**Background**

Screw compressors are controlled partly by the vacuum between the inlet valve and the compressing element. We need an electrical vacuum pressure transducer, with a bulkhead fitting that carries it on a panel and connects it to the sensing tube. Some customers screw the same sensor straight into a machine port, so its pressure connection must be 1/8-27 NPT.

**Goals**

- Read 0 to -101.3 kPa against the surrounding air, within 2% of range.
- Give 0.5 to 4.5 V from a 5 V supply.
- Take 200 kPa proof pressure. A valve fault can put 8 bar on the line; the sensor need not read then, but must not break or leak.
- Accept 1/4 inch (6.35 mm) nylon tube by hand, hold it against a 50 N pull, and release it without tools.

**Constraints**

- Volume: 20,000 a year.
- Panel: 13 mm hole, 3 to 12 mm thick. Fitters tighten panel fittings to 8 Nm.
- Harness: the customer's round, sealed three-way plug of the 150 series. It needs 1.5 x 0.8 mm blades on a 2.4 mm radius, a 14.4 mm seal bore and a 17 mm shroud with a latch ramp.
- Size: at most 85 mm long and 30 mm across, without plug and tube. Mass: at most 90 g.
- Surroundings: -40 to 100 °C, oil mist, dripping condensate and compressor vibration. Inverter drives run nearby. Any metal body must be isolated from the supply for direct current.
- The maker is a precision turning shop that also assembles sensors. Its lathes have no face-grooving tool for small, deep bores.

---

**One bar to read, eight to survive**

The range is only 1 bar, yet a valve fault brings 8 bar from the same side. That ratio decides the sensing element.

A steel diaphragm with strain gauges is the familiar choice. For a good signal it wants some 1,000 microstrain at 1 bar, or about 200 MPa in the steel. On a linear estimate, 8 bar then gives 1,600 MPa. A capacitive cell needs only a tiny movement, so its diaphragm can stay stiff.

I make the cell from two alumina discs, joined by a fused glass ring. The diaphragm is 0.45 mm thick and free over 14 mm. Its edge stress is 0.75 × p × (7/0.45)², which is 18 MPa a bar: 36 MPa at proof and 145 MPa at 8 bar. Alumina bears about 300 MPa in bending.

Full vacuum bows the diaphragm about 0.0014 mm. The electrodes stand 0.02 mm apart, so at 8 bar they still clear each other by about 0.009 mm. A 0.25 mm diaphragm would move nearly six times as far and press electrode on electrode at about 2.5 bar.

A 6.5 mm electrode across 0.02 mm gives 14.7 pF, falling to about 13.9 pF at full vacuum. That small change wants its electronics close by and a guard ring round the electrode. One chip measures capacitance and temperature, a controller corrects them, and a converter gives 10 to 90% of the supply. Each sensor is calibrated after assembly, through its signal terminal.

**Stacking it in a cup**

A board beside the 21 mm cell would make the body about 40 mm wide, so everything goes on one axis. The cell lies in the floor of a brass cup. An 18.8 mm board hangs 1.6 mm above it, inside a skirt on the connector.

The skirt presses the cell's rim onto a turned ledge outside a 19 mm recess. The recess is 1.15 mm deep and holds a 15 × 1.5 mm O-ring, so metal fixes the squeeze at 23%. Vacuum would draw that ring inward, so it needs an inner wall. A turned boss would need the face-grooving tool we lack. A loose PTFE ring, 0.9 mm thick, does the work and bears no clamp load.

To close the cup I weigh a threaded ring against a rolled rim. The threaded ring is one more part and drags the connector round as it tightens. I roll the rim instead: 0.7 mm of brass, curled over the flange while 800 N holds the stack down. Six stakes pushed into notches stop the connector turning. The housing is therefore ductile C260, turned from hexagon bar; free-cutting brass would be likely to crack in the curl.

The sensor reads against the air, so the gap must breathe. A hole in the upper disc leads through the board space, past an oil-repelling membrane, to an outlet on the outside of the connector's neck. That outlet lies below the plug's seal and 1 mm above the silicone that closes the rolled joint.

**Keeping forces and noise off the circuit**

The connector is glass-filled PBT, moulded round three tinned brass terminals. Mould halves core the socket and skirt, and two side actions form the neck, latch and flange. Each terminal has 3 mm wings buried in the socket's floor, so plugging does not load its solder joint. Three 0.4 mm copper leads join board to cell, each with a 2.2 mm jog that can yield.

For the inverters' noise, a phosphor bronze tab is soldered to the board and pinched under the rolled rim. Capacitors are to couple it to both supply lines; like the rest of the circuit's parts, they aren't in the model yet. The cup becomes a screen with no direct-current path to the supply.

**Through a 13 mm hole**

The sensor needs its own pipe thread, so the panel fitting is a separate adapter. The tube must go in and out by hand, which rules out a compression nut. I use a four-fingered collet. Its barbs rest behind a 15° cone, so a pull closes its teeth harder on the tube. Pressing the head 1.2 mm takes the barbs 0.32 mm away from the cone radially, while the tube spreads each finger only 0.125 mm.

The tube's O-ring needs a 9 mm chamber inside the threaded shank. On a 7/16-20 thread the wall there would be 0.28 mm. On 1/2-20 UNF it is 1.07 mm at the thread root, and the shank still passes the hole. At 8 Nm the nut pulls about 8/(0.2 × 0.0127) = 3,150 N, or 93 MPa over the 34 mm² at the chamber. If all the torque also twisted the shank, it would add 51 MPa of shear, together about 129 MPa. Half-hard C360 yields at 170 MPa or more. I set 10 Nm as the limit, which gives 161 MPa.

Adapter and nut are C360, turned from 17.46 mm hexagon bar, since neither is formed afterwards. At 20,000 a year bar turning suits housing, adapter and nut, and the connector justifies a mould. The collet is phosphor bronze, because its fingers must spring past the 7.8 mm throat. Its 10.5 mm head lets the locknut pass over it.

**Bought parts and assembly**

I buy both O-rings, the vent membrane and the circuit's components, with the controller already programmed. The cell's ring is a low-temperature fluoroelastomer and the tube's is low-temperature nitrile, for the cold limit.

1. Fuse the diaphragm to its base.
2. Solder tab and leads to the board. Stick the membrane into the connector and solder the board to the terminals.
3. Set the cell against the skirt and bond the leads into it with conductive epoxy.
4. Lay PTFE ring and O-ring in the cup, and push the cartridge in.
5. Press, roll and stake the rim, then apply the silicone.
6. Age, calibrate and leak test.
7. Put O-ring and collet in the adapter, screw it on with sealant, and run on the nut.

**Checking against the brief**

- **Range and output:** the diaphragm bears full vacuum, at 18 MPa of about 300, and the cell answers with 0.8 pF. Whether the circuit resolves that, the 0.5 to 4.5 V output and the 2% error are to be tested over temperature.
- **Proof, 200 kPa:** met for the diaphragm, at 36 MPa. Every sensor is leak tested.
- **Fault, 8 bar:** met for the diaphragm, at 145 MPa. The pressure lifts the cell with at most 0.8 × π/4 × 19² = 227 N, against the 800 N under which the rim is rolled. How much of that stays after springback, creep and cold isn't shown. It must be worked out before release, and must exceed the 227 N plus the O-ring's push. Tightness of the whole line is to be tested, because the tube must also hold.
- **Tube grip, 50 N, and release by hand:** to be tested. How deep the teeth bite is not known, so the first pieces get a pull test.
- **Panel, 3 to 12 mm, at 8 Nm:** met, at 129 MPa against 170 MPa. On a 3 mm panel the thread relief leaves only 2.6 full turns in the nut, at about 50 MPa in shear, where the brass yields at about 98 MPa.
- **Pipe thread:** met, with 6 mm engaged.
- **Harness plug:** drawn to the given sizes; latch and seal are to be tested with the customer's plug.
- **Length:** met, 75.9 mm with the collet out. **Width:** met, 26.8 mm over the turned corners. **Mass:** met, about 76 g, so brass can stay.
- **Temperature:** met for the seals, which are rated from -40 °C. The tube's ring sets the upper limit of 100 °C. The circuit's parts have still to be chosen for this range.
- **Oil mist, condensate and vibration:** to be tested.
- **Isolation:** to be tested on the finished board, where only capacitors may join body and supply. Screening beside an inverter is to be tested too.
- **Volume:** the processes suit 20,000 a year, but the cycle times for turning, rolling and calibration have still to be added up.

Three weak spots remain. The plastic skirt carries the clamp load at about 15 MPa and will relax somewhat when hot, which is why ageing comes before calibration. If too little clamp force is left, a metal spacer must carry the load instead. The shank is thin at the chamber, so the torque limit matters. A crimped sensor cannot be repaired and is replaced whole, though collet and tube O-ring can be renewed.

design.py (build123d, millimetres) builds the pieces and their assembly, and ends with product, the parts list, where each made piece names the folder of its shop programs. Its other words: bodies: what moves as one, the first standing still; joins: how the copies of a body hold; joints: a tree, each at 0 in the pose drawn; flexible: thin and springy; stops: copies that meet at the end of a range; order: each copy with the way it comes from, and how far; show: about six seconds of the product at work; stands: false if it is held, hung or bolted down; mounted: what a wall, door or bench holds; set: formed after fitting; comes_out: pulls right out; part_of: the larger machine; in_place: wound, tied or threaded where it sits; yearly: how many are made in a year; spec: the ratings, loads, sizes and flows of such a product.

FILE: design.py
"""Vacuum transducer, 0 to -101.3 kPa, with a ceramic capacitive cell, on a push-in bulkhead adapter."""
from math import cos, radians, sin, tan

from build123d import *


NPT_D, NPT_TIP_D, NPT_PITCH, NPT_TAPER = 10.29, 9.95, 0.941, 1 / 16  # 1/8-27 NPT: stem and adapter port
NPT_HEIGHT, NPT_E0, NPT_E1 = 0.753, 9.233, 9.489  # ASME B1.20.1: pitch diameters at the stem's tip and the port's face
UNF_D, UNF_PITCH, UNF_DRILL = 12.7, 1.27, 11.5  # 1/2-20 UNF: shank and locknut
HEX_CHAMFER, DRAFT = 30, 0.5

# Housing: z = 0 at the back of the cup, +z toward the plug
BODY_AF, BODY_CORNER_D, HEX_FROM, HEX_TO, HEX_BREAK = 24, 26.8, 0.7, 7.2, 0.4
CUP_D, CUP_H, COLLAR_D = 23.8, 13.3, 23
STEP_D, STEP_L = 16.6, 2
STEM_L, STEM_THREAD_L, STEM_CHAMFER, STEM_ENGAGED = 10.6, 8.3, 0.9, 6  # two turns past hand-tight
RIM_T, RIM_R, RIM_EDGE_D = 0.7, 2.2, 19  # thickness and edge
STAKE_W, STAKE_L, STAKE_DEPTH, STAKE_PITCH = 2, 1, 0.7, 4.5  # six stakes under the silicone key the connector
PORT_D, BORE_D, FLOOR_Z = 3, 21.4, 1.7
RECESS_D, RECESS_DEPTH = 19, 1.15  # the cell seats on the brass ledge round it and squeezes the O-ring by 23%
RIM_BORE_D, RIM_BORE_Z, BORE_LEAD = CUP_D - 2 * RIM_T, 6, 1

# Cell and its seal
ORING_D, ORING_CORD = 15, 1.5  # lies wholly under the glass ring
# The back-up ring is the gland's inner wall and bears no clamp load; a boss would need a face-grooving tool
BACKUP_D, BACKUP_BORE, BACKUP_T = ORING_D + 0.2, 12, 0.9  # the O-ring grips it
CELL_D, BASE_T = 21, 3
DIAPHRAGM_D, DIAPHRAGM_T, GAP_D = 20.6, 0.45, 14  # 18 MPa a bar, so it outlasts 10 bar of line pressure
GAP, ELECTRODE_T, ELECTRODE_D = 0.02, 0.01, 6.5  # 14.7 pF at rest and 13.9 at full vacuum
GUARD_D, GUARD_GAP, TRACK_W, WINDOW_D = 10, 0.4, 0.4, 1.4
LEAD_D, LEAD_HOLE, LEAD_CIRCLE_R, LEAD_ANGLES = 0.4, 0.7, 8.8, (132, 116, 100)  # fixed electrode, guard, diaphragm
LEAD_DEPTH, LEAD_JOG, LEAD_BEND, LEAD_TAIL = 2.7, 2.2, 0.6, 0.6  # the jog yields between cell and board

# Gauge vent: from outside the neck, through a membrane that stops water and oil, to a hole beside the electrodes
VENT_D, VENT_X, VENT_Z, OUTLET_W, VENT_RIB_D, VENT_RIB_H, CELL_VENT_X = 1, -8, 9.5, 1.2, 2.6, 11.5, 6
MEMBRANE_D, MEMBRANE_T, MEMBRANE_ROOM_D = 3.2, 0.3, 3.6

# Board and earth tab
BOARD_D, BOARD_T = 18.8, 0.8
BOARD_LIFT = 1.6  # it hangs on the terminals, clear of the cell
BOARD_LEAD_HOLE, BOARD_TAIL_HOLE = 0.7, 1.6
TAB_T, TAB_W, TAB_X, TAB_RISE, TAB_R, TAB_FOLD = 0.15, 2, 7.5, 0.3, 0.5, 70
PRONG_W, PRONG_L, TAB_PLAY, TAB_PINCH = 0.6, 1.2, 0.15, 0.04

# Terminals: 150 series blades, 1.5 x 0.8; z = 0 on the board
BLADE_W, BLADE_T, BLADE_L, POINT_W, POINT_L, PIN_CIRCLE_R = 1.5, 0.8, 9, 0.8, 1, 2.4
SHOULDER_W, TAIL_W, TAIL_L = 2, 1.2, 1.4
WING_W, WING_H = 3, 0.8  # moulded into the socket's floor, they take the plug's push and pull

# Connector: z = 0 on the cell, latch toward +x
CONNECTOR_L, SHROUD_D, SHROUD_L, NECK_W, NECK_R, SHOULDER_R = 25.3, 17, 10, 10.8, 0.6, 0.8
MOUTH_L, MOUTH_TAPER = 1.8, 0.5
LATCH_W, LATCH_R = 2.8, 0.5
LATCH = [(2.3, 0), (5.4, 0.8), (7, 2.4), (8.4, 2.4), (8.4, 0.6), (9, 0)]  # (behind the mouth, above the shroud)
FLANGE_D, FLANGE_LEAD, GATE_FLAT, SKIRT_BORE, SKIRT_H, NOTCH_W = RIM_BORE_D - 0.1, 0.2, 0.3, 19.2, 4.3, 3
SOCKET_D, SOCKET_DEPTH, NOSE_D, NOSE_W, KEY_W, KEY_H, INSIDE_R = 14.4, 8.5, 13.4, 7.8, 0.9, 1.2, 0.3
SEAL_D, SEAL_H, SEAL_SKIN, SEAL_SAG = 21, 1.5, 0.1, 0.15

# Adapter: z = 0 at the port's face, +z toward the tube
FITTING_AF, FITTING_FACE_D, ADAPTER_CORNER_D = 17.46, 17.2, 19.7  # 11/16 inch hexagon
ADAPTER_L, BARREL_D, BARREL_L, BARREL_R, BARREL_SHOULDER, PANEL_Z = 35, 16, 3.4, 0.8, 20, 13.2
RELIEF_D, RELIEF_L = 11, 3.3
PORT_DEPTH, PORT_THREAD_L, NPT_DRILL, PASSAGE_D = 12, 10, 8.1, 4.5
TUBE_BORE, TUBE_DEPTH = 6.6, 20  # push-in socket for 1/4 inch tube
THROAT_D, CONE_DEPTH, CONE_ANGLE = 7.8, 9, 15
CHAMBER_D, CHAMBER_DEPTH = 9, 14.8  # the O-ring lies between floor and collet, squeezed 24% by the tube
TUBE_ORING_D, TUBE_ORING_CORD = 6.07, 1.78  # AS568-010
LEAD_IN = 0.3  # on port, nut, throat, collet and socket
NUT_T, NUT_CORNER_D, NUT_Z = 4.8, 20, 30.2  # tightened to 10 Nm at most

# Collet: z = 0 under the head, fingers toward -z
HEAD_D, HEAD_T, HEAD_CHAMFER = 10.5, 1.5, 0.3
SLEEVE_D, WAIST_D, BARB_D, BARB_TIP_D, BARB_LEAD, RELEASE = 7.7, 7.4, 8.3, 7.6, 0.8, 1.2
FINGERS, FINGER_L, SLIT_W, SLIT_L = 4, 12.5, 1.2, 12  # 30 N/mm each, and still elastic as they pass the throat
TOOTH_D, TOOTH_Z, TOOTH_RAMP = 6.1, -11.5, 0.35  # a sharp edge, set into the tube with 4.5 N a finger

# Places that follow from the sizes
STEM_TIP_Z = -STEP_L - STEM_L
CELL_Z = FLOOR_Z + RECESS_DEPTH
GLASS_T = GAP + 2 * ELECTRODE_T
BASE_Z = CELL_Z + DIAPHRAGM_T + GLASS_T
CONNECTOR_Z = BASE_Z + BASE_T
BOARD_Z, BOARD_TOP = CONNECTOR_Z + BOARD_LIFT, BOARD_LIFT + BOARD_T
FLANGE_H, CURL_R = CUP_H - RIM_T - CONNECTOR_Z, RIM_R - RIM_T
CHAMBER_Z = ADAPTER_L - CHAMBER_DEPTH
CONE_SLOPE, HEX_SLOPE = tan(radians(CONE_ANGLE)), tan(radians(HEX_CHAMFER))
PINS = [(PIN_CIRCLE_R * cos(radians(a)), PIN_CIRCLE_R * sin(radians(a))) for a in (120, 240, 0)]  # ground, supply, signal
LEAD_FEET, LEAD_HEADS = ([(r * cos(radians(a)), r * sin(radians(a))) for a in LEAD_ANGLES] for r in (LEAD_CIRCLE_R, LEAD_CIRCLE_R - LEAD_JOG))
LEAD_LOWER, LEAD_UPPER = LEAD_DEPTH + BOARD_LIFT / 2, BOARD_LIFT / 2 + BOARD_T + LEAD_TAIL
PRONGS = [(TAB_X, side * (TAB_W - PRONG_W) / 2) for side in (1, -1)]
TAB_BEND, TAB_FOLD_R = TAB_R + TAB_T / 2, CURL_R - TAB_T / 2  # radii of the strip's middle
TAB_ARM = (FLANGE_D - TAB_T) / 2 - TAB_X - 2 * TAB_BEND
TAB_LEG, TAB_TIP = FLANGE_H - CURL_R - BOARD_TOP - TAB_RISE - 2 * TAB_BEND, radians(TAB_FOLD) * TAB_FOLD_R
STANDING, HANGING = (Align.CENTER, Align.CENTER, Align.MIN), (Align.CENTER, Align.CENTER, Align.MAX)

# Turned outlines, as (radius, z)
STEM_SIDE = [(NPT_D / 2 - STEM_CHAMFER, STEM_TIP_Z), ((NPT_TIP_D + STEM_CHAMFER * NPT_TAPER) / 2, STEM_TIP_Z + STEM_CHAMFER),
             (NPT_D / 2, STEM_TIP_Z + (NPT_D - NPT_TIP_D) / NPT_TAPER), (NPT_D / 2, -STEP_L),
             (STEP_D / 2, -STEP_L), (STEP_D / 2, 0), (COLLAR_D / 2, 0), (COLLAR_D / 2, HEX_FROM), (CUP_D / 2, HEX_FROM),
             (BODY_CORNER_D / 2, HEX_FROM + HEX_BREAK)]
CUP_SIDE = [(BODY_CORNER_D / 2, HEX_TO - HEX_BREAK), (CUP_D / 2, HEX_TO)]
CUP_BORE = [(RECESS_D / 2, FLOOR_Z), (RECESS_D / 2, CELL_Z), (BORE_D / 2, CELL_Z), (BORE_D / 2, RIM_BORE_Z - BORE_LEAD), (RIM_BORE_D / 2, RIM_BORE_Z)]
BARREL_SIDE = [(BARREL_D / 2, BARREL_L), (ADAPTER_CORNER_D / 2, BARREL_L + (ADAPTER_CORNER_D - BARREL_D) / 2 * tan(radians(BARREL_SHOULDER)))]
PANEL_SIDE = [(ADAPTER_CORNER_D / 2, PANEL_Z - (ADAPTER_CORNER_D - FITTING_FACE_D) / 2 * HEX_SLOPE), (FITTING_FACE_D / 2, PANEL_Z)]
RELIEF = [(RELIEF_D / 2, PANEL_Z), (RELIEF_D / 2, PANEL_Z + RELIEF_L), (UNF_D / 2, PANEL_Z + RELIEF_L + (UNF_D - RELIEF_D) / 2)]
SHANK_TIP = [(UNF_D / 2, ADAPTER_L - (UNF_D - RELIEF_D) / 2), (RELIEF_D / 2, ADAPTER_L)]
THROAT = [(THROAT_D / 2 + LEAD_IN, ADAPTER_L), (THROAT_D / 2, ADAPTER_L - 2 * LEAD_IN)]
CHAMBER = [(THROAT_D / 2, ADAPTER_L - CONE_DEPTH), (CHAMBER_D / 2, ADAPTER_L - CONE_DEPTH - (CHAMBER_D - THROAT_D) / 2 / CONE_SLOPE),
           (CHAMBER_D / 2, CHAMBER_Z)]
TUBE_LEAD = [(TUBE_BORE / 2 + LEAD_IN, CHAMBER_Z), (TUBE_BORE / 2, CHAMBER_Z - LEAD_IN)]
NUT_SIDE = [(FITTING_FACE_D / 2, 0), (NUT_CORNER_D / 2, (NUT_CORNER_D - FITTING_FACE_D) / 2 * HEX_SLOPE)]
BARB = [(BARB_TIP_D / 2, -FINGER_L), (BARB_D / 2, BARB_LEAD - FINGER_L),
        *[(d / 2, -RELEASE - CONE_DEPTH - (d - THROAT_D) / 2 / CONE_SLOPE) for d in (BARB_D, WAIST_D)]]
HEAD = [(SLEEVE_D / 2, -RELEASE), (SLEEVE_D / 2, 0), (HEAD_D / 2, 0), (HEAD_D / 2, HEAD_T - HEAD_CHAMFER), (HEAD_D / 2 - HEAD_CHAMFER, HEAD_T)]
COLLET_BORE = [(TUBE_BORE / 2 + LEAD_IN, HEAD_T), (TUBE_BORE / 2, HEAD_T - LEAD_IN), (TUBE_BORE / 2, TOOTH_Z + TOOTH_RAMP)]
TOOTH_FACE = [(TOOTH_D / 2, TOOTH_Z), (TUBE_BORE / 2, TOOTH_Z), (TUBE_BORE / 2, -FINGER_L)]


def top_outer_corner(sketch):
    return sketch.vertices().group_by(Axis.Y)[-1].sort_by(Axis.X)[-1]


def stakes(*section):
    """Six short lengths of a ring of that section, three toward each side action of the connector's mould."""
    with BuildPart() as lengths:
        with BuildSketch(Plane.XZ):
            Polygon(*section, align=None)
        revolve()
        with GridLocations(STAKE_PITCH, 0, 3, 1):
            Box(STAKE_W, CUP_D, 3 * CUP_H, mode=Mode.INTERSECT)
    return lengths.part


def make_housing(open_h=None):
    """Cup, hexagon and stem. With open_h the rim stands straight to that height, as it does before it is rolled."""
    top, ceiling = (open_h, open_h) if open_h else (CUP_H, CUP_H - RIM_T)
    with BuildPart() as housing:
        with BuildSketch(Plane.XZ) as outside:
            Polygon((0, STEM_TIP_Z), *STEM_SIDE, *CUP_SIDE, (CUP_D / 2, top), (0, top), align=None)
            if not open_h:
                fillet(top_outer_corner(outside), RIM_R)
        revolve()
        with BuildSketch():
            RegularPolygon(BODY_AF / 2, 6, major_radius=False)
        extrude(amount=top, both=True, mode=Mode.INTERSECT)
        # Cup, with the O-ring's recess and the cell's ledge
        with BuildSketch(Plane.XZ) as inside:
            Polygon((0, FLOOR_Z), *CUP_BORE, (RIM_BORE_D / 2, ceiling), (0, ceiling), align=None)
            if not open_h:
                fillet(top_outer_corner(inside), CURL_R)
        revolve(mode=Mode.SUBTRACT)
        with Locations((0, 0, top)):
            CounterBoreHole(PORT_D / 2, RIM_EDGE_D / 2, RIM_R)
        # The rim's edge is staked down into the flange's notches
        if not open_h:
            edge, root = RIM_EDGE_D / 2, RIM_EDGE_D / 2 + STAKE_L
            add(stakes((edge, ceiling - STAKE_DEPTH), (root, ceiling - STAKE_DEPTH / 2), (root, ceiling), (edge, ceiling)))
            add(stakes((edge, top - STAKE_DEPTH), (root, top), (edge, top)), mode=Mode.SUBTRACT)
    return housing.part


def make_backup_ring():
    with BuildPart() as ring:
        Cylinder(BACKUP_D / 2, BACKUP_T, align=STANDING)
        Hole(BACKUP_BORE / 2)
    return ring.part


def printed_track(angle):
    """A track from the middle out to the land under a lead."""
    with BuildSketch() as track:
        with PolarLocations(LEAD_CIRCLE_R, 1, angle):
            Rectangle(LEAD_CIRCLE_R, TRACK_W, align=(Align.MAX, Align.CENTER))
            Circle(WINDOW_D / 2)
    return track.sketch


def diaphragm_print():
    """The moving electrode, which covers the fixed one and its guard."""
    with BuildSketch() as screen:
        Circle(GUARD_D / 2)
        add(printed_track(LEAD_ANGLES[2]))
    return screen.sketch


def base_print():
    """The fixed electrode, whose track leaves through a gap in the guard ring."""
    with BuildSketch() as screen:
        Circle(GUARD_D / 2)
        add(printed_track(LEAD_ANGLES[1]))
        Circle(ELECTRODE_D / 2 + GUARD_GAP, mode=Mode.SUBTRACT)
        Rectangle(GUARD_D, TRACK_W + 2 * GUARD_GAP, LEAD_ANGLES[0], (Align.MIN, Align.CENTER), Mode.SUBTRACT)
        Circle(ELECTRODE_D / 2)
        add(printed_track(LEAD_ANGLES[0]))
    return screen.sketch


def glass_print():
    """The ring that bonds the discs and sets their gap. The leads' conductive epoxy reaches the lands through its windows."""
    with BuildSketch() as screen:
        Circle(DIAPHRAGM_D / 2)
        Circle(GAP_D / 2, mode=Mode.SUBTRACT)
        with Locations(*LEAD_FEET):
            Circle(WINDOW_D / 2, mode=Mode.SUBTRACT)
    return screen.sketch


def make_diaphragm():
    """A flat disc, printed on its upper face."""
    with BuildPart() as diaphragm:
        Cylinder(DIAPHRAGM_D / 2, DIAPHRAGM_T, align=STANDING)
    return diaphragm.part


def make_cell_base():
    """A flat disc, printed on its lower face. The glass ring is a coat, for which the assembly leaves room."""
    with BuildPart() as base:
        Cylinder(CELL_D / 2, BASE_T, align=STANDING)
        with Locations(*LEAD_FEET, (CELL_VENT_X, 0)):
            Hole(LEAD_HOLE / 2)
    return base.part


def make_cell_lead():
    with BuildPart() as lead:
        with BuildLine(Plane.XZ):
            FilletPolyline((0, 0), (0, LEAD_LOWER), (-LEAD_JOG, LEAD_LOWER), (-LEAD_JOG, LEAD_LOWER + LEAD_UPPER), radius=LEAD_BEND)
        with BuildSketch():
            Circle(LEAD_D / 2)
        sweep()
    return lead.part


def make_vent_membrane():
    with BuildPart() as membrane:
        Cylinder(MEMBRANE_D / 2, MEMBRANE_T, align=STANDING)
    return membrane.part


def make_board():
    with BuildPart() as board:
        Cylinder(BOARD_D / 2, BOARD_T, align=STANDING)
        with Locations(*PINS):
            Hole(BOARD_TAIL_HOLE / 2)
        with Locations(*LEAD_HEADS, *PRONGS):
            Hole(BOARD_LEAD_HOLE / 2)
    return board.part


def terminal_edge():
    """One edge of the terminal, by tail, shoulder, wing and blade to its point, as (half width, height)."""
    wing, point = (SKIRT_H + FLANGE_H - WING_H) / 2 - BOARD_TOP, FLANGE_H + BLADE_L - BOARD_TOP
    return [(TAIL_W / 2, -TAIL_L), (TAIL_W / 2, 0), (SHOULDER_W / 2, 0), (SHOULDER_W / 2, wing), (WING_W / 2, wing),
            (WING_W / 2, wing + WING_H), (BLADE_W / 2, wing + WING_H), (BLADE_W / 2, point - POINT_L), (POINT_W / 2, point)]


def make_terminal():
    edge = terminal_edge()
    with BuildPart() as terminal:
        with BuildSketch(Plane.YZ):
            Polygon(*edge, *[(-w, z) for w, z in reversed(edge)], align=None)
        extrude(amount=BLADE_T / 2, both=True)
    return terminal.part


def moulded_terminals():
    """The three terminals, in the connector's coordinates."""
    return [Pos(x, y, BOARD_TOP) * make_terminal() for x, y in PINS]


def make_earth_tab(folded=True):
    """Two prongs locate it in the board, the leg runs up the cup's wall, and the rolled rim pinches the tip on the flange."""
    with BuildPart() as tab:
        with GridLocations(0, TAB_W - PRONG_W, 1, 2):
            Box(TAB_T, PRONG_W, PRONG_L, align=HANGING)
        Box(TAB_T, TAB_W, TAB_RISE, align=STANDING)
        revolve(tab.faces().sort_by(Axis.Z)[-1], Axis((TAB_BEND, 0, TAB_RISE), (0, 1, 0)), 90)
        extrude(tab.faces().sort_by(Axis.X)[-1], TAB_ARM)
        revolve(tab.faces().sort_by(Axis.X)[-1], Axis((TAB_BEND + TAB_ARM, 0, TAB_RISE + 2 * TAB_BEND), (0, -1, 0)), 90)
        extrude(tab.faces().sort_by(Axis.Z)[-1], TAB_LEG)
        end = tab.faces().sort_by(Axis.Z)[-1]
        if folded:
            revolve(end, Axis(end.center() - Vector(TAB_FOLD_R, 0, 0), (0, -1, 0)), TAB_FOLD)
        else:
            extrude(end, TAB_TIP)
    return tab.part


def make_connector():
    shoulder_z, socket_z = CONNECTOR_L - SHROUD_L, CONNECTOR_L - SOCKET_DEPTH
    with BuildPart() as connector:
        # Flange, whose shoulder has the curve of the rolled rim, and shroud with its tapered mouth
        with BuildSketch(Plane.XZ) as outline:
            Rectangle(RIM_BORE_D / 2, FLANGE_H, align=Align.MIN)
            fillet(top_outer_corner(outline), CURL_R)
            Polygon((0, 0), (FLANGE_D / 2 - FLANGE_LEAD, 0), (FLANGE_D / 2, 2 * FLANGE_LEAD), (FLANGE_D / 2, FLANGE_H), (0, FLANGE_H),
                    align=None, mode=Mode.INTERSECT)
            Polygon((0, 0), (SHROUD_D / 2, 0), (SHROUD_D / 2, CONNECTOR_L - MOUTH_L),
                    (SHROUD_D / 2 - MOUTH_TAPER, CONNECTOR_L), (0, CONNECTOR_L), align=None)
        revolve()
        # Notches for the rim's stakes
        edge, notch_z = RIM_EDGE_D / 2, FLANGE_H - STAKE_DEPTH
        add(stakes((edge, notch_z), (CUP_D / 2, notch_z), (CUP_D / 2, FLANGE_H), (edge, FLANGE_H)), mode=Mode.SUBTRACT)
        # A flat passes the earth tab's leg, and its rounded top pinches the tip
        with BuildSketch(Plane.XZ):
            with Locations((FLANGE_D / 2 - CURL_R, FLANGE_H - CURL_R)):
                Rectangle(RIM_R, RIM_R, align=Align.MIN)
                Circle(CURL_R - TAB_T + TAB_PINCH, mode=Mode.SUBTRACT)
            with Locations((FLANGE_D / 2 - TAB_T - TAB_PLAY, 0)):
                Rectangle(RIM_R, FLANGE_H, align=Align.MIN)
        extrude(amount=FLANGE_D / 2, both=True, mode=Mode.SUBTRACT)
        # Another keeps the gate's scar off the cup's wall
        split(bisect_by=Plane.XZ.offset(FLANGE_D / 2 - GATE_FLAT), keep=Keep.BOTTOM)
        # A flat on each side of the neck
        with BuildSketch(Plane.YZ) as flats:
            Polygon((NECK_W / 2, FLANGE_H), (FLANGE_D, FLANGE_H), (FLANGE_D, socket_z), (SHROUD_D / 2 + 0.1, socket_z),
                    (SHROUD_D / 2, shoulder_z), (NECK_W / 2, shoulder_z), align=None)
            fillet(flats.vertices().group_by(Axis.X)[0], NECK_R)
            fillet(flats.vertices().sort_by_distance((SHROUD_D / 2, shoulder_z))[0], SHOULDER_R)
            mirror(about=Plane.YZ)
        extrude(amount=SHROUD_D, both=True, mode=Mode.SUBTRACT)
        # Latch ramp
        with BuildSketch(Plane.XZ) as latch:
            ramp = [(SHROUD_D / 2 + high, CONNECTOR_L - back) for back, high in LATCH]
            Polygon((0, ramp[-1][1]), *reversed(ramp), (0, ramp[0][1]), align=None)
            fillet(latch.vertices().group_by(Axis.X)[-1], LATCH_R)
        extrude(amount=LATCH_W / 2, both=True)
        # Bore for the plug's seal, and keyed pocket for its nose
        with BuildSketch(Plane.XY.offset(CONNECTOR_L)):
            Circle(SOCKET_D / 2)
        extrude(amount=-SOCKET_DEPTH, taper=DRAFT, mode=Mode.SUBTRACT)
        fillet(connector.edges(Select.LAST).sort_by(Axis.Z)[0], INSIDE_R)
        with Locations((0, 0, CONNECTOR_L)):
            Cone(SOCKET_D / 2 - LEAD_IN, SOCKET_D / 2 + LEAD_IN, 4 * LEAD_IN, align=HANGING, mode=Mode.SUBTRACT)
        with BuildPart(mode=Mode.SUBTRACT) as pocket:
            with BuildSketch(Plane.XY.offset(socket_z)):
                Circle(NOSE_D / 2)
                Rectangle(SHROUD_D, NOSE_W, mode=Mode.INTERSECT)
                with Locations((-NOSE_D / 2, 0)):
                    Rectangle(2 * KEY_H, KEY_W, mode=Mode.SUBTRACT)
            extrude(amount=FLANGE_H - socket_z)
            draft(pocket.faces().sort_by(Axis.Z)[1:-1], Plane.XY.offset(socket_z), -DRAFT)
            fillet(pocket.edges() - pocket.edges().group_by(Axis.Z)[-1], INSIDE_R)
        # Room for the board, with a bay for the membrane and a notch for the earth tab
        with BuildSketch():
            Circle(SKIRT_BORE / 2)
        extrude(amount=SKIRT_H, taper=DRAFT, mode=Mode.SUBTRACT)
        fillet(connector.edges(Select.LAST).sort_by(Axis.Z)[-1], INSIDE_R)
        with BuildSketch():
            with Locations((VENT_X, 0)):
                Circle(MEMBRANE_ROOM_D / 2)
            Rectangle(FLANGE_D, NOTCH_W, align=(Align.MIN, Align.CENTER))
        extrude(amount=SKIRT_H, taper=DRAFT, mode=Mode.SUBTRACT)
        # The vent rises in a rib opposite the latch and opens to both sides, outside the plug's seal
        with Locations((VENT_X, 0, FLANGE_H)):
            Cylinder(VENT_RIB_D / 2, VENT_RIB_H - FLANGE_H, align=STANDING)
        with Locations((VENT_X, 0, VENT_Z)):
            Cylinder(VENT_D / 2, VENT_Z, align=HANGING, mode=Mode.SUBTRACT)
            Box(OUTLET_W, SHROUD_D, VENT_D, align=STANDING, mode=Mode.SUBTRACT)
        add(moulded_terminals(), mode=Mode.SUBTRACT)
    return connector.part


def make_weather_seal():
    """A hollow fillet of silicone from the rolled rim up to the neck, in the housing's coordinates."""
    neighbours = [make_housing(), Pos(0, 0, CONNECTOR_Z) * make_connector()]
    with BuildPart() as seal:
        with BuildSketch(Plane.XZ):
            with BuildLine():
                hollow = SagittaArc((SHROUD_D / 2 + SEAL_SKIN, CUP_H + SEAL_H), (SEAL_D / 2, CUP_H), -SEAL_SAG)
                Polyline(hollow @ 1, (SEAL_D / 2, CUP_H - RIM_T), (0, CUP_H - RIM_T), (0, CUP_H + SEAL_H), hollow @ 0)
            make_face()
        revolve()
        # It falls in a longer curve beside the neck's flats
        with BuildSketch(Plane.YZ):
            with BuildLine():
                sag = SagittaArc((NECK_W / 2 + SEAL_SKIN, CUP_H + SEAL_H), (CUP_D / 2, CUP_H), -2 * SEAL_SAG)
                Polyline(sag @ 1, (CUP_D / 2, CUP_H + 2 * SEAL_H), sag @ 0)
            make_face()
            mirror(about=Plane.YZ)
        extrude(amount=CUP_D, both=True, mode=Mode.SUBTRACT)
        Box(NOSE_D + 1, NOSE_W + 0.5, 2 * (CUP_H + SEAL_H), mode=Mode.SUBTRACT)
        with Locations((VENT_X, 0)):
            Hole(VENT_D)
        add(neighbours, mode=Mode.SUBTRACT)
    return seal.part


def make_adapter():
    with BuildPart() as adapter:
        with BuildSketch(Plane.XZ) as outline:
            Polygon((0, 0), (BARREL_D / 2, 0), *BARREL_SIDE, *PANEL_SIDE, *RELIEF, *SHANK_TIP, (0, ADAPTER_L), align=None)
            fillet(outline.vertices().sort_by_distance((BARREL_D / 2, 0))[0], BARREL_R)
        revolve()
        with BuildSketch():
            RegularPolygon(FITTING_AF / 2, 6, major_radius=False)
        extrude(amount=ADAPTER_L, mode=Mode.INTERSECT)
        # Pipe port
        Cylinder(NPT_DRILL / 2, PORT_DEPTH, align=STANDING, mode=Mode.SUBTRACT)
        Cylinder(NPT_D / 2, PORT_THREAD_L, align=STANDING, mode=Mode.SUBTRACT)
        Cone(NPT_D / 2 + LEAD_IN, NPT_D / 2, LEAD_IN, align=STANDING, mode=Mode.SUBTRACT)
        # Tube socket, and the chamber that holds the O-ring and whose cone closes the collet
        with Locations((0, 0, ADAPTER_L)):
            CounterBoreHole(PASSAGE_D / 2, TUBE_BORE / 2, TUBE_DEPTH)
        with BuildSketch(Plane.XZ):
            Polygon((0, ADAPTER_L), *THROAT, *CHAMBER, *TUBE_LEAD, (0, TUBE_LEAD[1][1]), align=None)
        revolve(mode=Mode.SUBTRACT)
    return adapter.part


def make_locknut():
    half = [(UNF_D / 2, LEAD_IN), (UNF_D / 2 + LEAD_IN, 0), *NUT_SIDE]
    with BuildPart() as nut:
        with BuildSketch(Plane.XZ):
            Polygon(*half, *[(r, NUT_T - z) for r, z in reversed(half)], align=None)
        revolve()
        with BuildSketch():
            RegularPolygon(FITTING_AF / 2, 6, major_radius=False)
        extrude(amount=NUT_T, mode=Mode.INTERSECT)
    return nut.part


def make_collet():
    with BuildPart() as collet:
        with BuildSketch(Plane.XZ):
            Polygon(*BARB, *HEAD, *COLLET_BORE, *TOOTH_FACE, align=None)
        revolve()
        with BuildSketch(Plane.XY.offset(-FINGER_L)):
            with PolarLocations(WAIST_D / 2, FINGERS):
                Rectangle(BARB_D - TOOTH_D, SLIT_W)
        extrude(amount=SLIT_L, mode=Mode.SUBTRACT)
    return collet.part


def make_oring(bore, cord):
    with BuildPart() as ring:
        Torus((bore + cord) / 2, cord / 2)
    return ring.part


AXIS_Z = BODY_AF / 2
ADAPTER_X = -STEM_TIP_Z - STEM_ENGAGED
TIP_X = ADAPTER_X + ADAPTER_L
LATCH_TURN, ADAPTER_TURN, NUT_TURN = 60, 20, 60
NUT_OFF, NUT_RUN = ((NUT_Z - z) / UNF_PITCH * 360 for z in (ADAPTER_L + UNF_PITCH, PANEL_Z))
PLUG_END, TUBE_END = [-1, 0, 0], [1, 0, 0]


def on_axis(x, way, turn=0):
    """A place on the product's axis: the piece's z points that way, and its x is turned up from -y."""
    return Plane((x, 0, AXIS_Z), (0, -cos(radians(turn)), sin(radians(turn))), tuple(way)).location


if __name__ == "__main__":
    sensor = on_axis(0, PLUG_END, LATCH_TURN)
    terminal, lead = make_terminal(), make_cell_lead()
    assembly = Compound(children=[
        sensor * make_housing(),  # Housing-1
        sensor * Pos(0, 0, FLOOR_Z) * make_backup_ring(),  # Back-up ring-1
        sensor * Pos(0, 0, FLOOR_Z + RECESS_DEPTH / 2) * make_oring(ORING_D, ORING_CORD),  # Cell O-ring-1
        sensor * Pos(0, 0, CELL_Z) * make_diaphragm(),  # Diaphragm-1
        sensor * Pos(0, 0, BASE_Z) * make_cell_base(),  # Cell base-1
        *[sensor * Rot(0, 0, angle) * Pos(LEAD_CIRCLE_R, 0, CONNECTOR_Z - LEAD_DEPTH) * lead for angle in LEAD_ANGLES],  # Cell lead
        sensor * Pos(0, 0, BOARD_Z) * make_board(),  # Board-1
        *[sensor * Pos(x, y, BOARD_Z + BOARD_T) * terminal for x, y in PINS],  # Terminal
        sensor * Pos(TAB_X, 0, BOARD_Z + BOARD_T) * make_earth_tab(),  # Earth tab-1
        sensor * Pos(0, 0, CONNECTOR_Z) * make_connector(),  # Connector-1
        sensor * Pos(VENT_X, 0, CONNECTOR_Z + SKIRT_H - MEMBRANE_T) * make_vent_membrane(),  # Vent membrane-1
        sensor * make_weather_seal(),  # Weather seal-1
        on_axis(ADAPTER_X, TUBE_END, ADAPTER_TURN) * make_adapter(),  # Adapter-1
        on_axis(TIP_X - (CHAMBER_DEPTH + FINGER_L) / 2, TUBE_END) * make_oring(TUBE_ORING_D, TUBE_ORING_CORD),  # Tube O-ring-1
        on_axis(TIP_X + RELEASE, TUBE_END) * make_collet(),  # Collet-1
        on_axis(ADAPTER_X + NUT_Z, TUBE_END, NUT_TURN) * make_locknut(),  # Locknut-1
    ])

TERMINALS, CELL_LEADS = ([f"{name}-{n}" for n in (1, 2, 3)] for name in ("Terminal", "Cell lead"))


def thread(male, d, pitch, start, end):
    return {"male": male, "d": d, "pitch": pitch, "from": [0, 0, start], "to": [0, 0, end]}


product = {
    "name": "Vacuum transducer with bulkhead adapter",
    "yearly": 20000,
    "pieces": {
        "Housing": {"folder": "housing", "material": "brass C260", "finish": "brass", "set": True,
                    "threads": [thread(True, NPT_D, NPT_PITCH, STEM_TIP_Z, STEM_TIP_Z + STEM_THREAD_L)]},
        "Back-up ring": {"folder": "backup_ring", "material": "PTFE", "finish": "white plastic"},
        "Cell O-ring": {"bought": f"ORING {ORING_D}x{ORING_CORD} FKM GLT, -40 to 200 C", "material": "rubber FKM"},
        "Diaphragm": {"folder": "diaphragm", "material": "ceramic Al2O3", "finish": "white ceramic"},
        "Cell base": {"folder": "cell_base", "material": "ceramic Al2O3", "finish": "white ceramic"},
        "Cell lead": {"folder": "cell_lead", "material": "copper", "finish": "tin"},
        "Board": {"folder": "board", "material": "FR4", "finish": "green plastic"},
        "Terminal": {"folder": "terminal", "material": "brass C260", "finish": "tin"},
        "Earth tab": {"folder": "earth_tab", "material": "phosphor bronze", "finish": "tin", "flexible": True, "set": True},
        "Connector": {"folder": "connector", "material": "PBT-GF30", "finish": "black plastic"},
        "Vent membrane": {"bought": f"self-adhesive vent {MEMBRANE_D} x {MEMBRANE_T}, oleophobic ePTFE on a PET carrier", "material": "PET", "finish": "white plastic"},
        "Weather seal": {"folder": "weather_seal", "material": "silicone", "finish": "#566040 plastic"},
        "Adapter": {"folder": "adapter", "material": "brass C360", "finish": "brass",
                    "threads": [thread(False, NPT_D, NPT_PITCH, 0, PORT_THREAD_L), thread(True, UNF_D, UNF_PITCH, PANEL_Z + RELIEF_L, ADAPTER_L)]},
        "Tube O-ring": {"bought": f"ORING {TUBE_ORING_D}x{TUBE_ORING_CORD} low-temperature NBR, -50 to 100 C", "material": "rubber NBR"},
        # Free-cutting C544; only the fingers bend
        "Collet": {"folder": "collet", "material": "phosphor bronze", "finish": "bronze", "flexible": True},
        "Locknut": {"folder": "locknut", "material": "brass C360", "finish": "brass", "threads": [thread(False, UNF_D, UNF_PITCH, 0, NUT_T)]},
    },
    "bodies": {"sensor": ["Adapter-1"], "nut": ["Locknut-1"], "collet": ["Collet-1"]},
    "joins": [
        ["Diaphragm-1", "Cell base-1", "glue"],  # a glaze joint: the glass ring is fused in the furnace
        *[[lead, "Cell base-1", "glue"] for lead in CELL_LEADS],  # conductive epoxy
        *[[part, "Board-1", "solder"] for part in (*CELL_LEADS, *TERMINALS, "Earth tab-1")],
        *[["Connector-1", terminal, "overmould"] for terminal in TERMINALS],
        ["Vent membrane-1", "Connector-1", "glue"],  # by the ring of adhesive that it is sold with
        ["Housing-1", "Connector-1", "crimp"],  # rolled and staked with the stack pressed on its ledge by 800 N; it pinches the earth tab too
        ["Housing-1", "Adapter-1", "glue"],  # screwed in; anaerobic sealant seals and locks the thread
        # The silicone is its own adhesive and bonds as it cures
        ["Weather seal-1", "Housing-1", "glue"],
        ["Weather seal-1", "Connector-1", "glue"],
    ],
    "joints": [
        {"name": "locknut", "type": "screw", "on": "sensor", "moves": "nut", "at": [TIP_X, 0, AXIS_Z], "axis": PLUG_END,
         "pitch": UNF_PITCH, "range": [NUT_OFF, NUT_RUN], "comes_out": True},
        {"name": "release", "type": "slide", "on": "sensor", "moves": "collet", "at": [TIP_X, 0, AXIS_Z], "axis": PLUG_END, "range": [0, RELEASE]},
    ],
    "stops": [
        {"joint": "locknut", "at": NUT_RUN, "between": ["Locknut-1", "Adapter-1"]},
        {"joint": "release", "at": 0, "between": ["Collet-1", "Adapter-1"]},
        {"joint": "release", "at": RELEASE, "between": ["Collet-1", "Adapter-1"]},
    ],
    "order": [
        {"group": "cell", "steps": [
            {"put": ["Cell base-1"]},
            {"put": ["Diaphragm-1"], "from": TUBE_END, "travel": 10}]},
        {"group": "circuit", "steps": [
            {"put": ["Board-1"]},
            {"put": ["Earth tab-1"], "from": PLUG_END, "travel": 10},
            {"put": CELL_LEADS, "from": TUBE_END, "travel": 10}]},
        {"group": "cartridge", "steps": [
            {"put": TERMINALS},
            {"put": ["Connector-1"], "from": PLUG_END, "travel": 25},
            {"put": ["Vent membrane-1"], "from": TUBE_END, "travel": 10},
            {"put": ["@circuit"], "from": TUBE_END, "travel": 10},
            {"put": ["@cell"], "from": TUBE_END, "travel": 10}]},
        {"group": "fitting", "steps": [
            {"put": ["Adapter-1"]},
            {"put": ["Tube O-ring-1"], "from": TUBE_END, "travel": 20},
            {"put": ["Collet-1"], "from": TUBE_END, "travel": 15}]},
        {"put": ["Housing-1"]},
        {"put": ["Back-up ring-1"], "from": PLUG_END, "travel": 20},
        {"put": ["Cell O-ring-1"], "from": PLUG_END, "travel": 20},
        {"put": ["@cartridge"], "from": PLUG_END, "travel": 20},
        {"put": ["Weather seal-1"], "in_place": "poured"},
        {"put": ["@fitting"], "from": TUBE_END, "travel": 15},
        {"put": ["Locknut-1"], "from": TUBE_END, "travel": 15},
    ],
    "show": [
        {"move": {"locknut": NUT_RUN * 0.8}, "seconds": 2.5},
        {"move": {"release": RELEASE}, "seconds": 0.6},
        {"move": {"release": 0}, "seconds": 0.6},
        {"move": {"locknut": 0}, "seconds": 2.5},
    ],
    "stands": False,
    "mounted": ["Adapter-1"],
    "part_of": "air compressor",
    "spec": {
        # It measures 0 to -1.013 bar gauge; 2 bar is the proof pressure
        "size": [76, BODY_CORNER_D, BODY_AF], "grams": 76, "volts": 5, "watts": 0.1, "range_c": [-40, 100], "bar": 2, "mbar": 1,
        "vacuum": ["Adapter-1", "Housing-1", "Diaphragm-1"],
        "wetted": ["Adapter-1", "Housing-1", "Diaphragm-1", "Back-up ring-1", "Cell O-ring-1", "Tube O-ring-1"],
        "meets": ["air", "compressor oil mist"],
        "mates": [["Adapter-1", "1/2-20 UNF"], ["Housing-1", "1/8 NPT"], ["Connector-1", "round three-way 150 series plug"],
                  ["Adapter-1", "quick coupling 6.35", [TIP_X, 0, AXIS_Z], TUBE_END]],
        "loads": [{"in": "Housing-1", "bar": 2}],
        # The passage ends at the diaphragm and carries pressure with no flow
        "flows": [{"of": "air", "bar": 2, "in": [TIP_X - TUBE_DEPTH + 1, 0, AXIS_Z], "out": [-FLOOR_Z, 0, AXIS_Z], "bore": PORT_D}],
    },
}
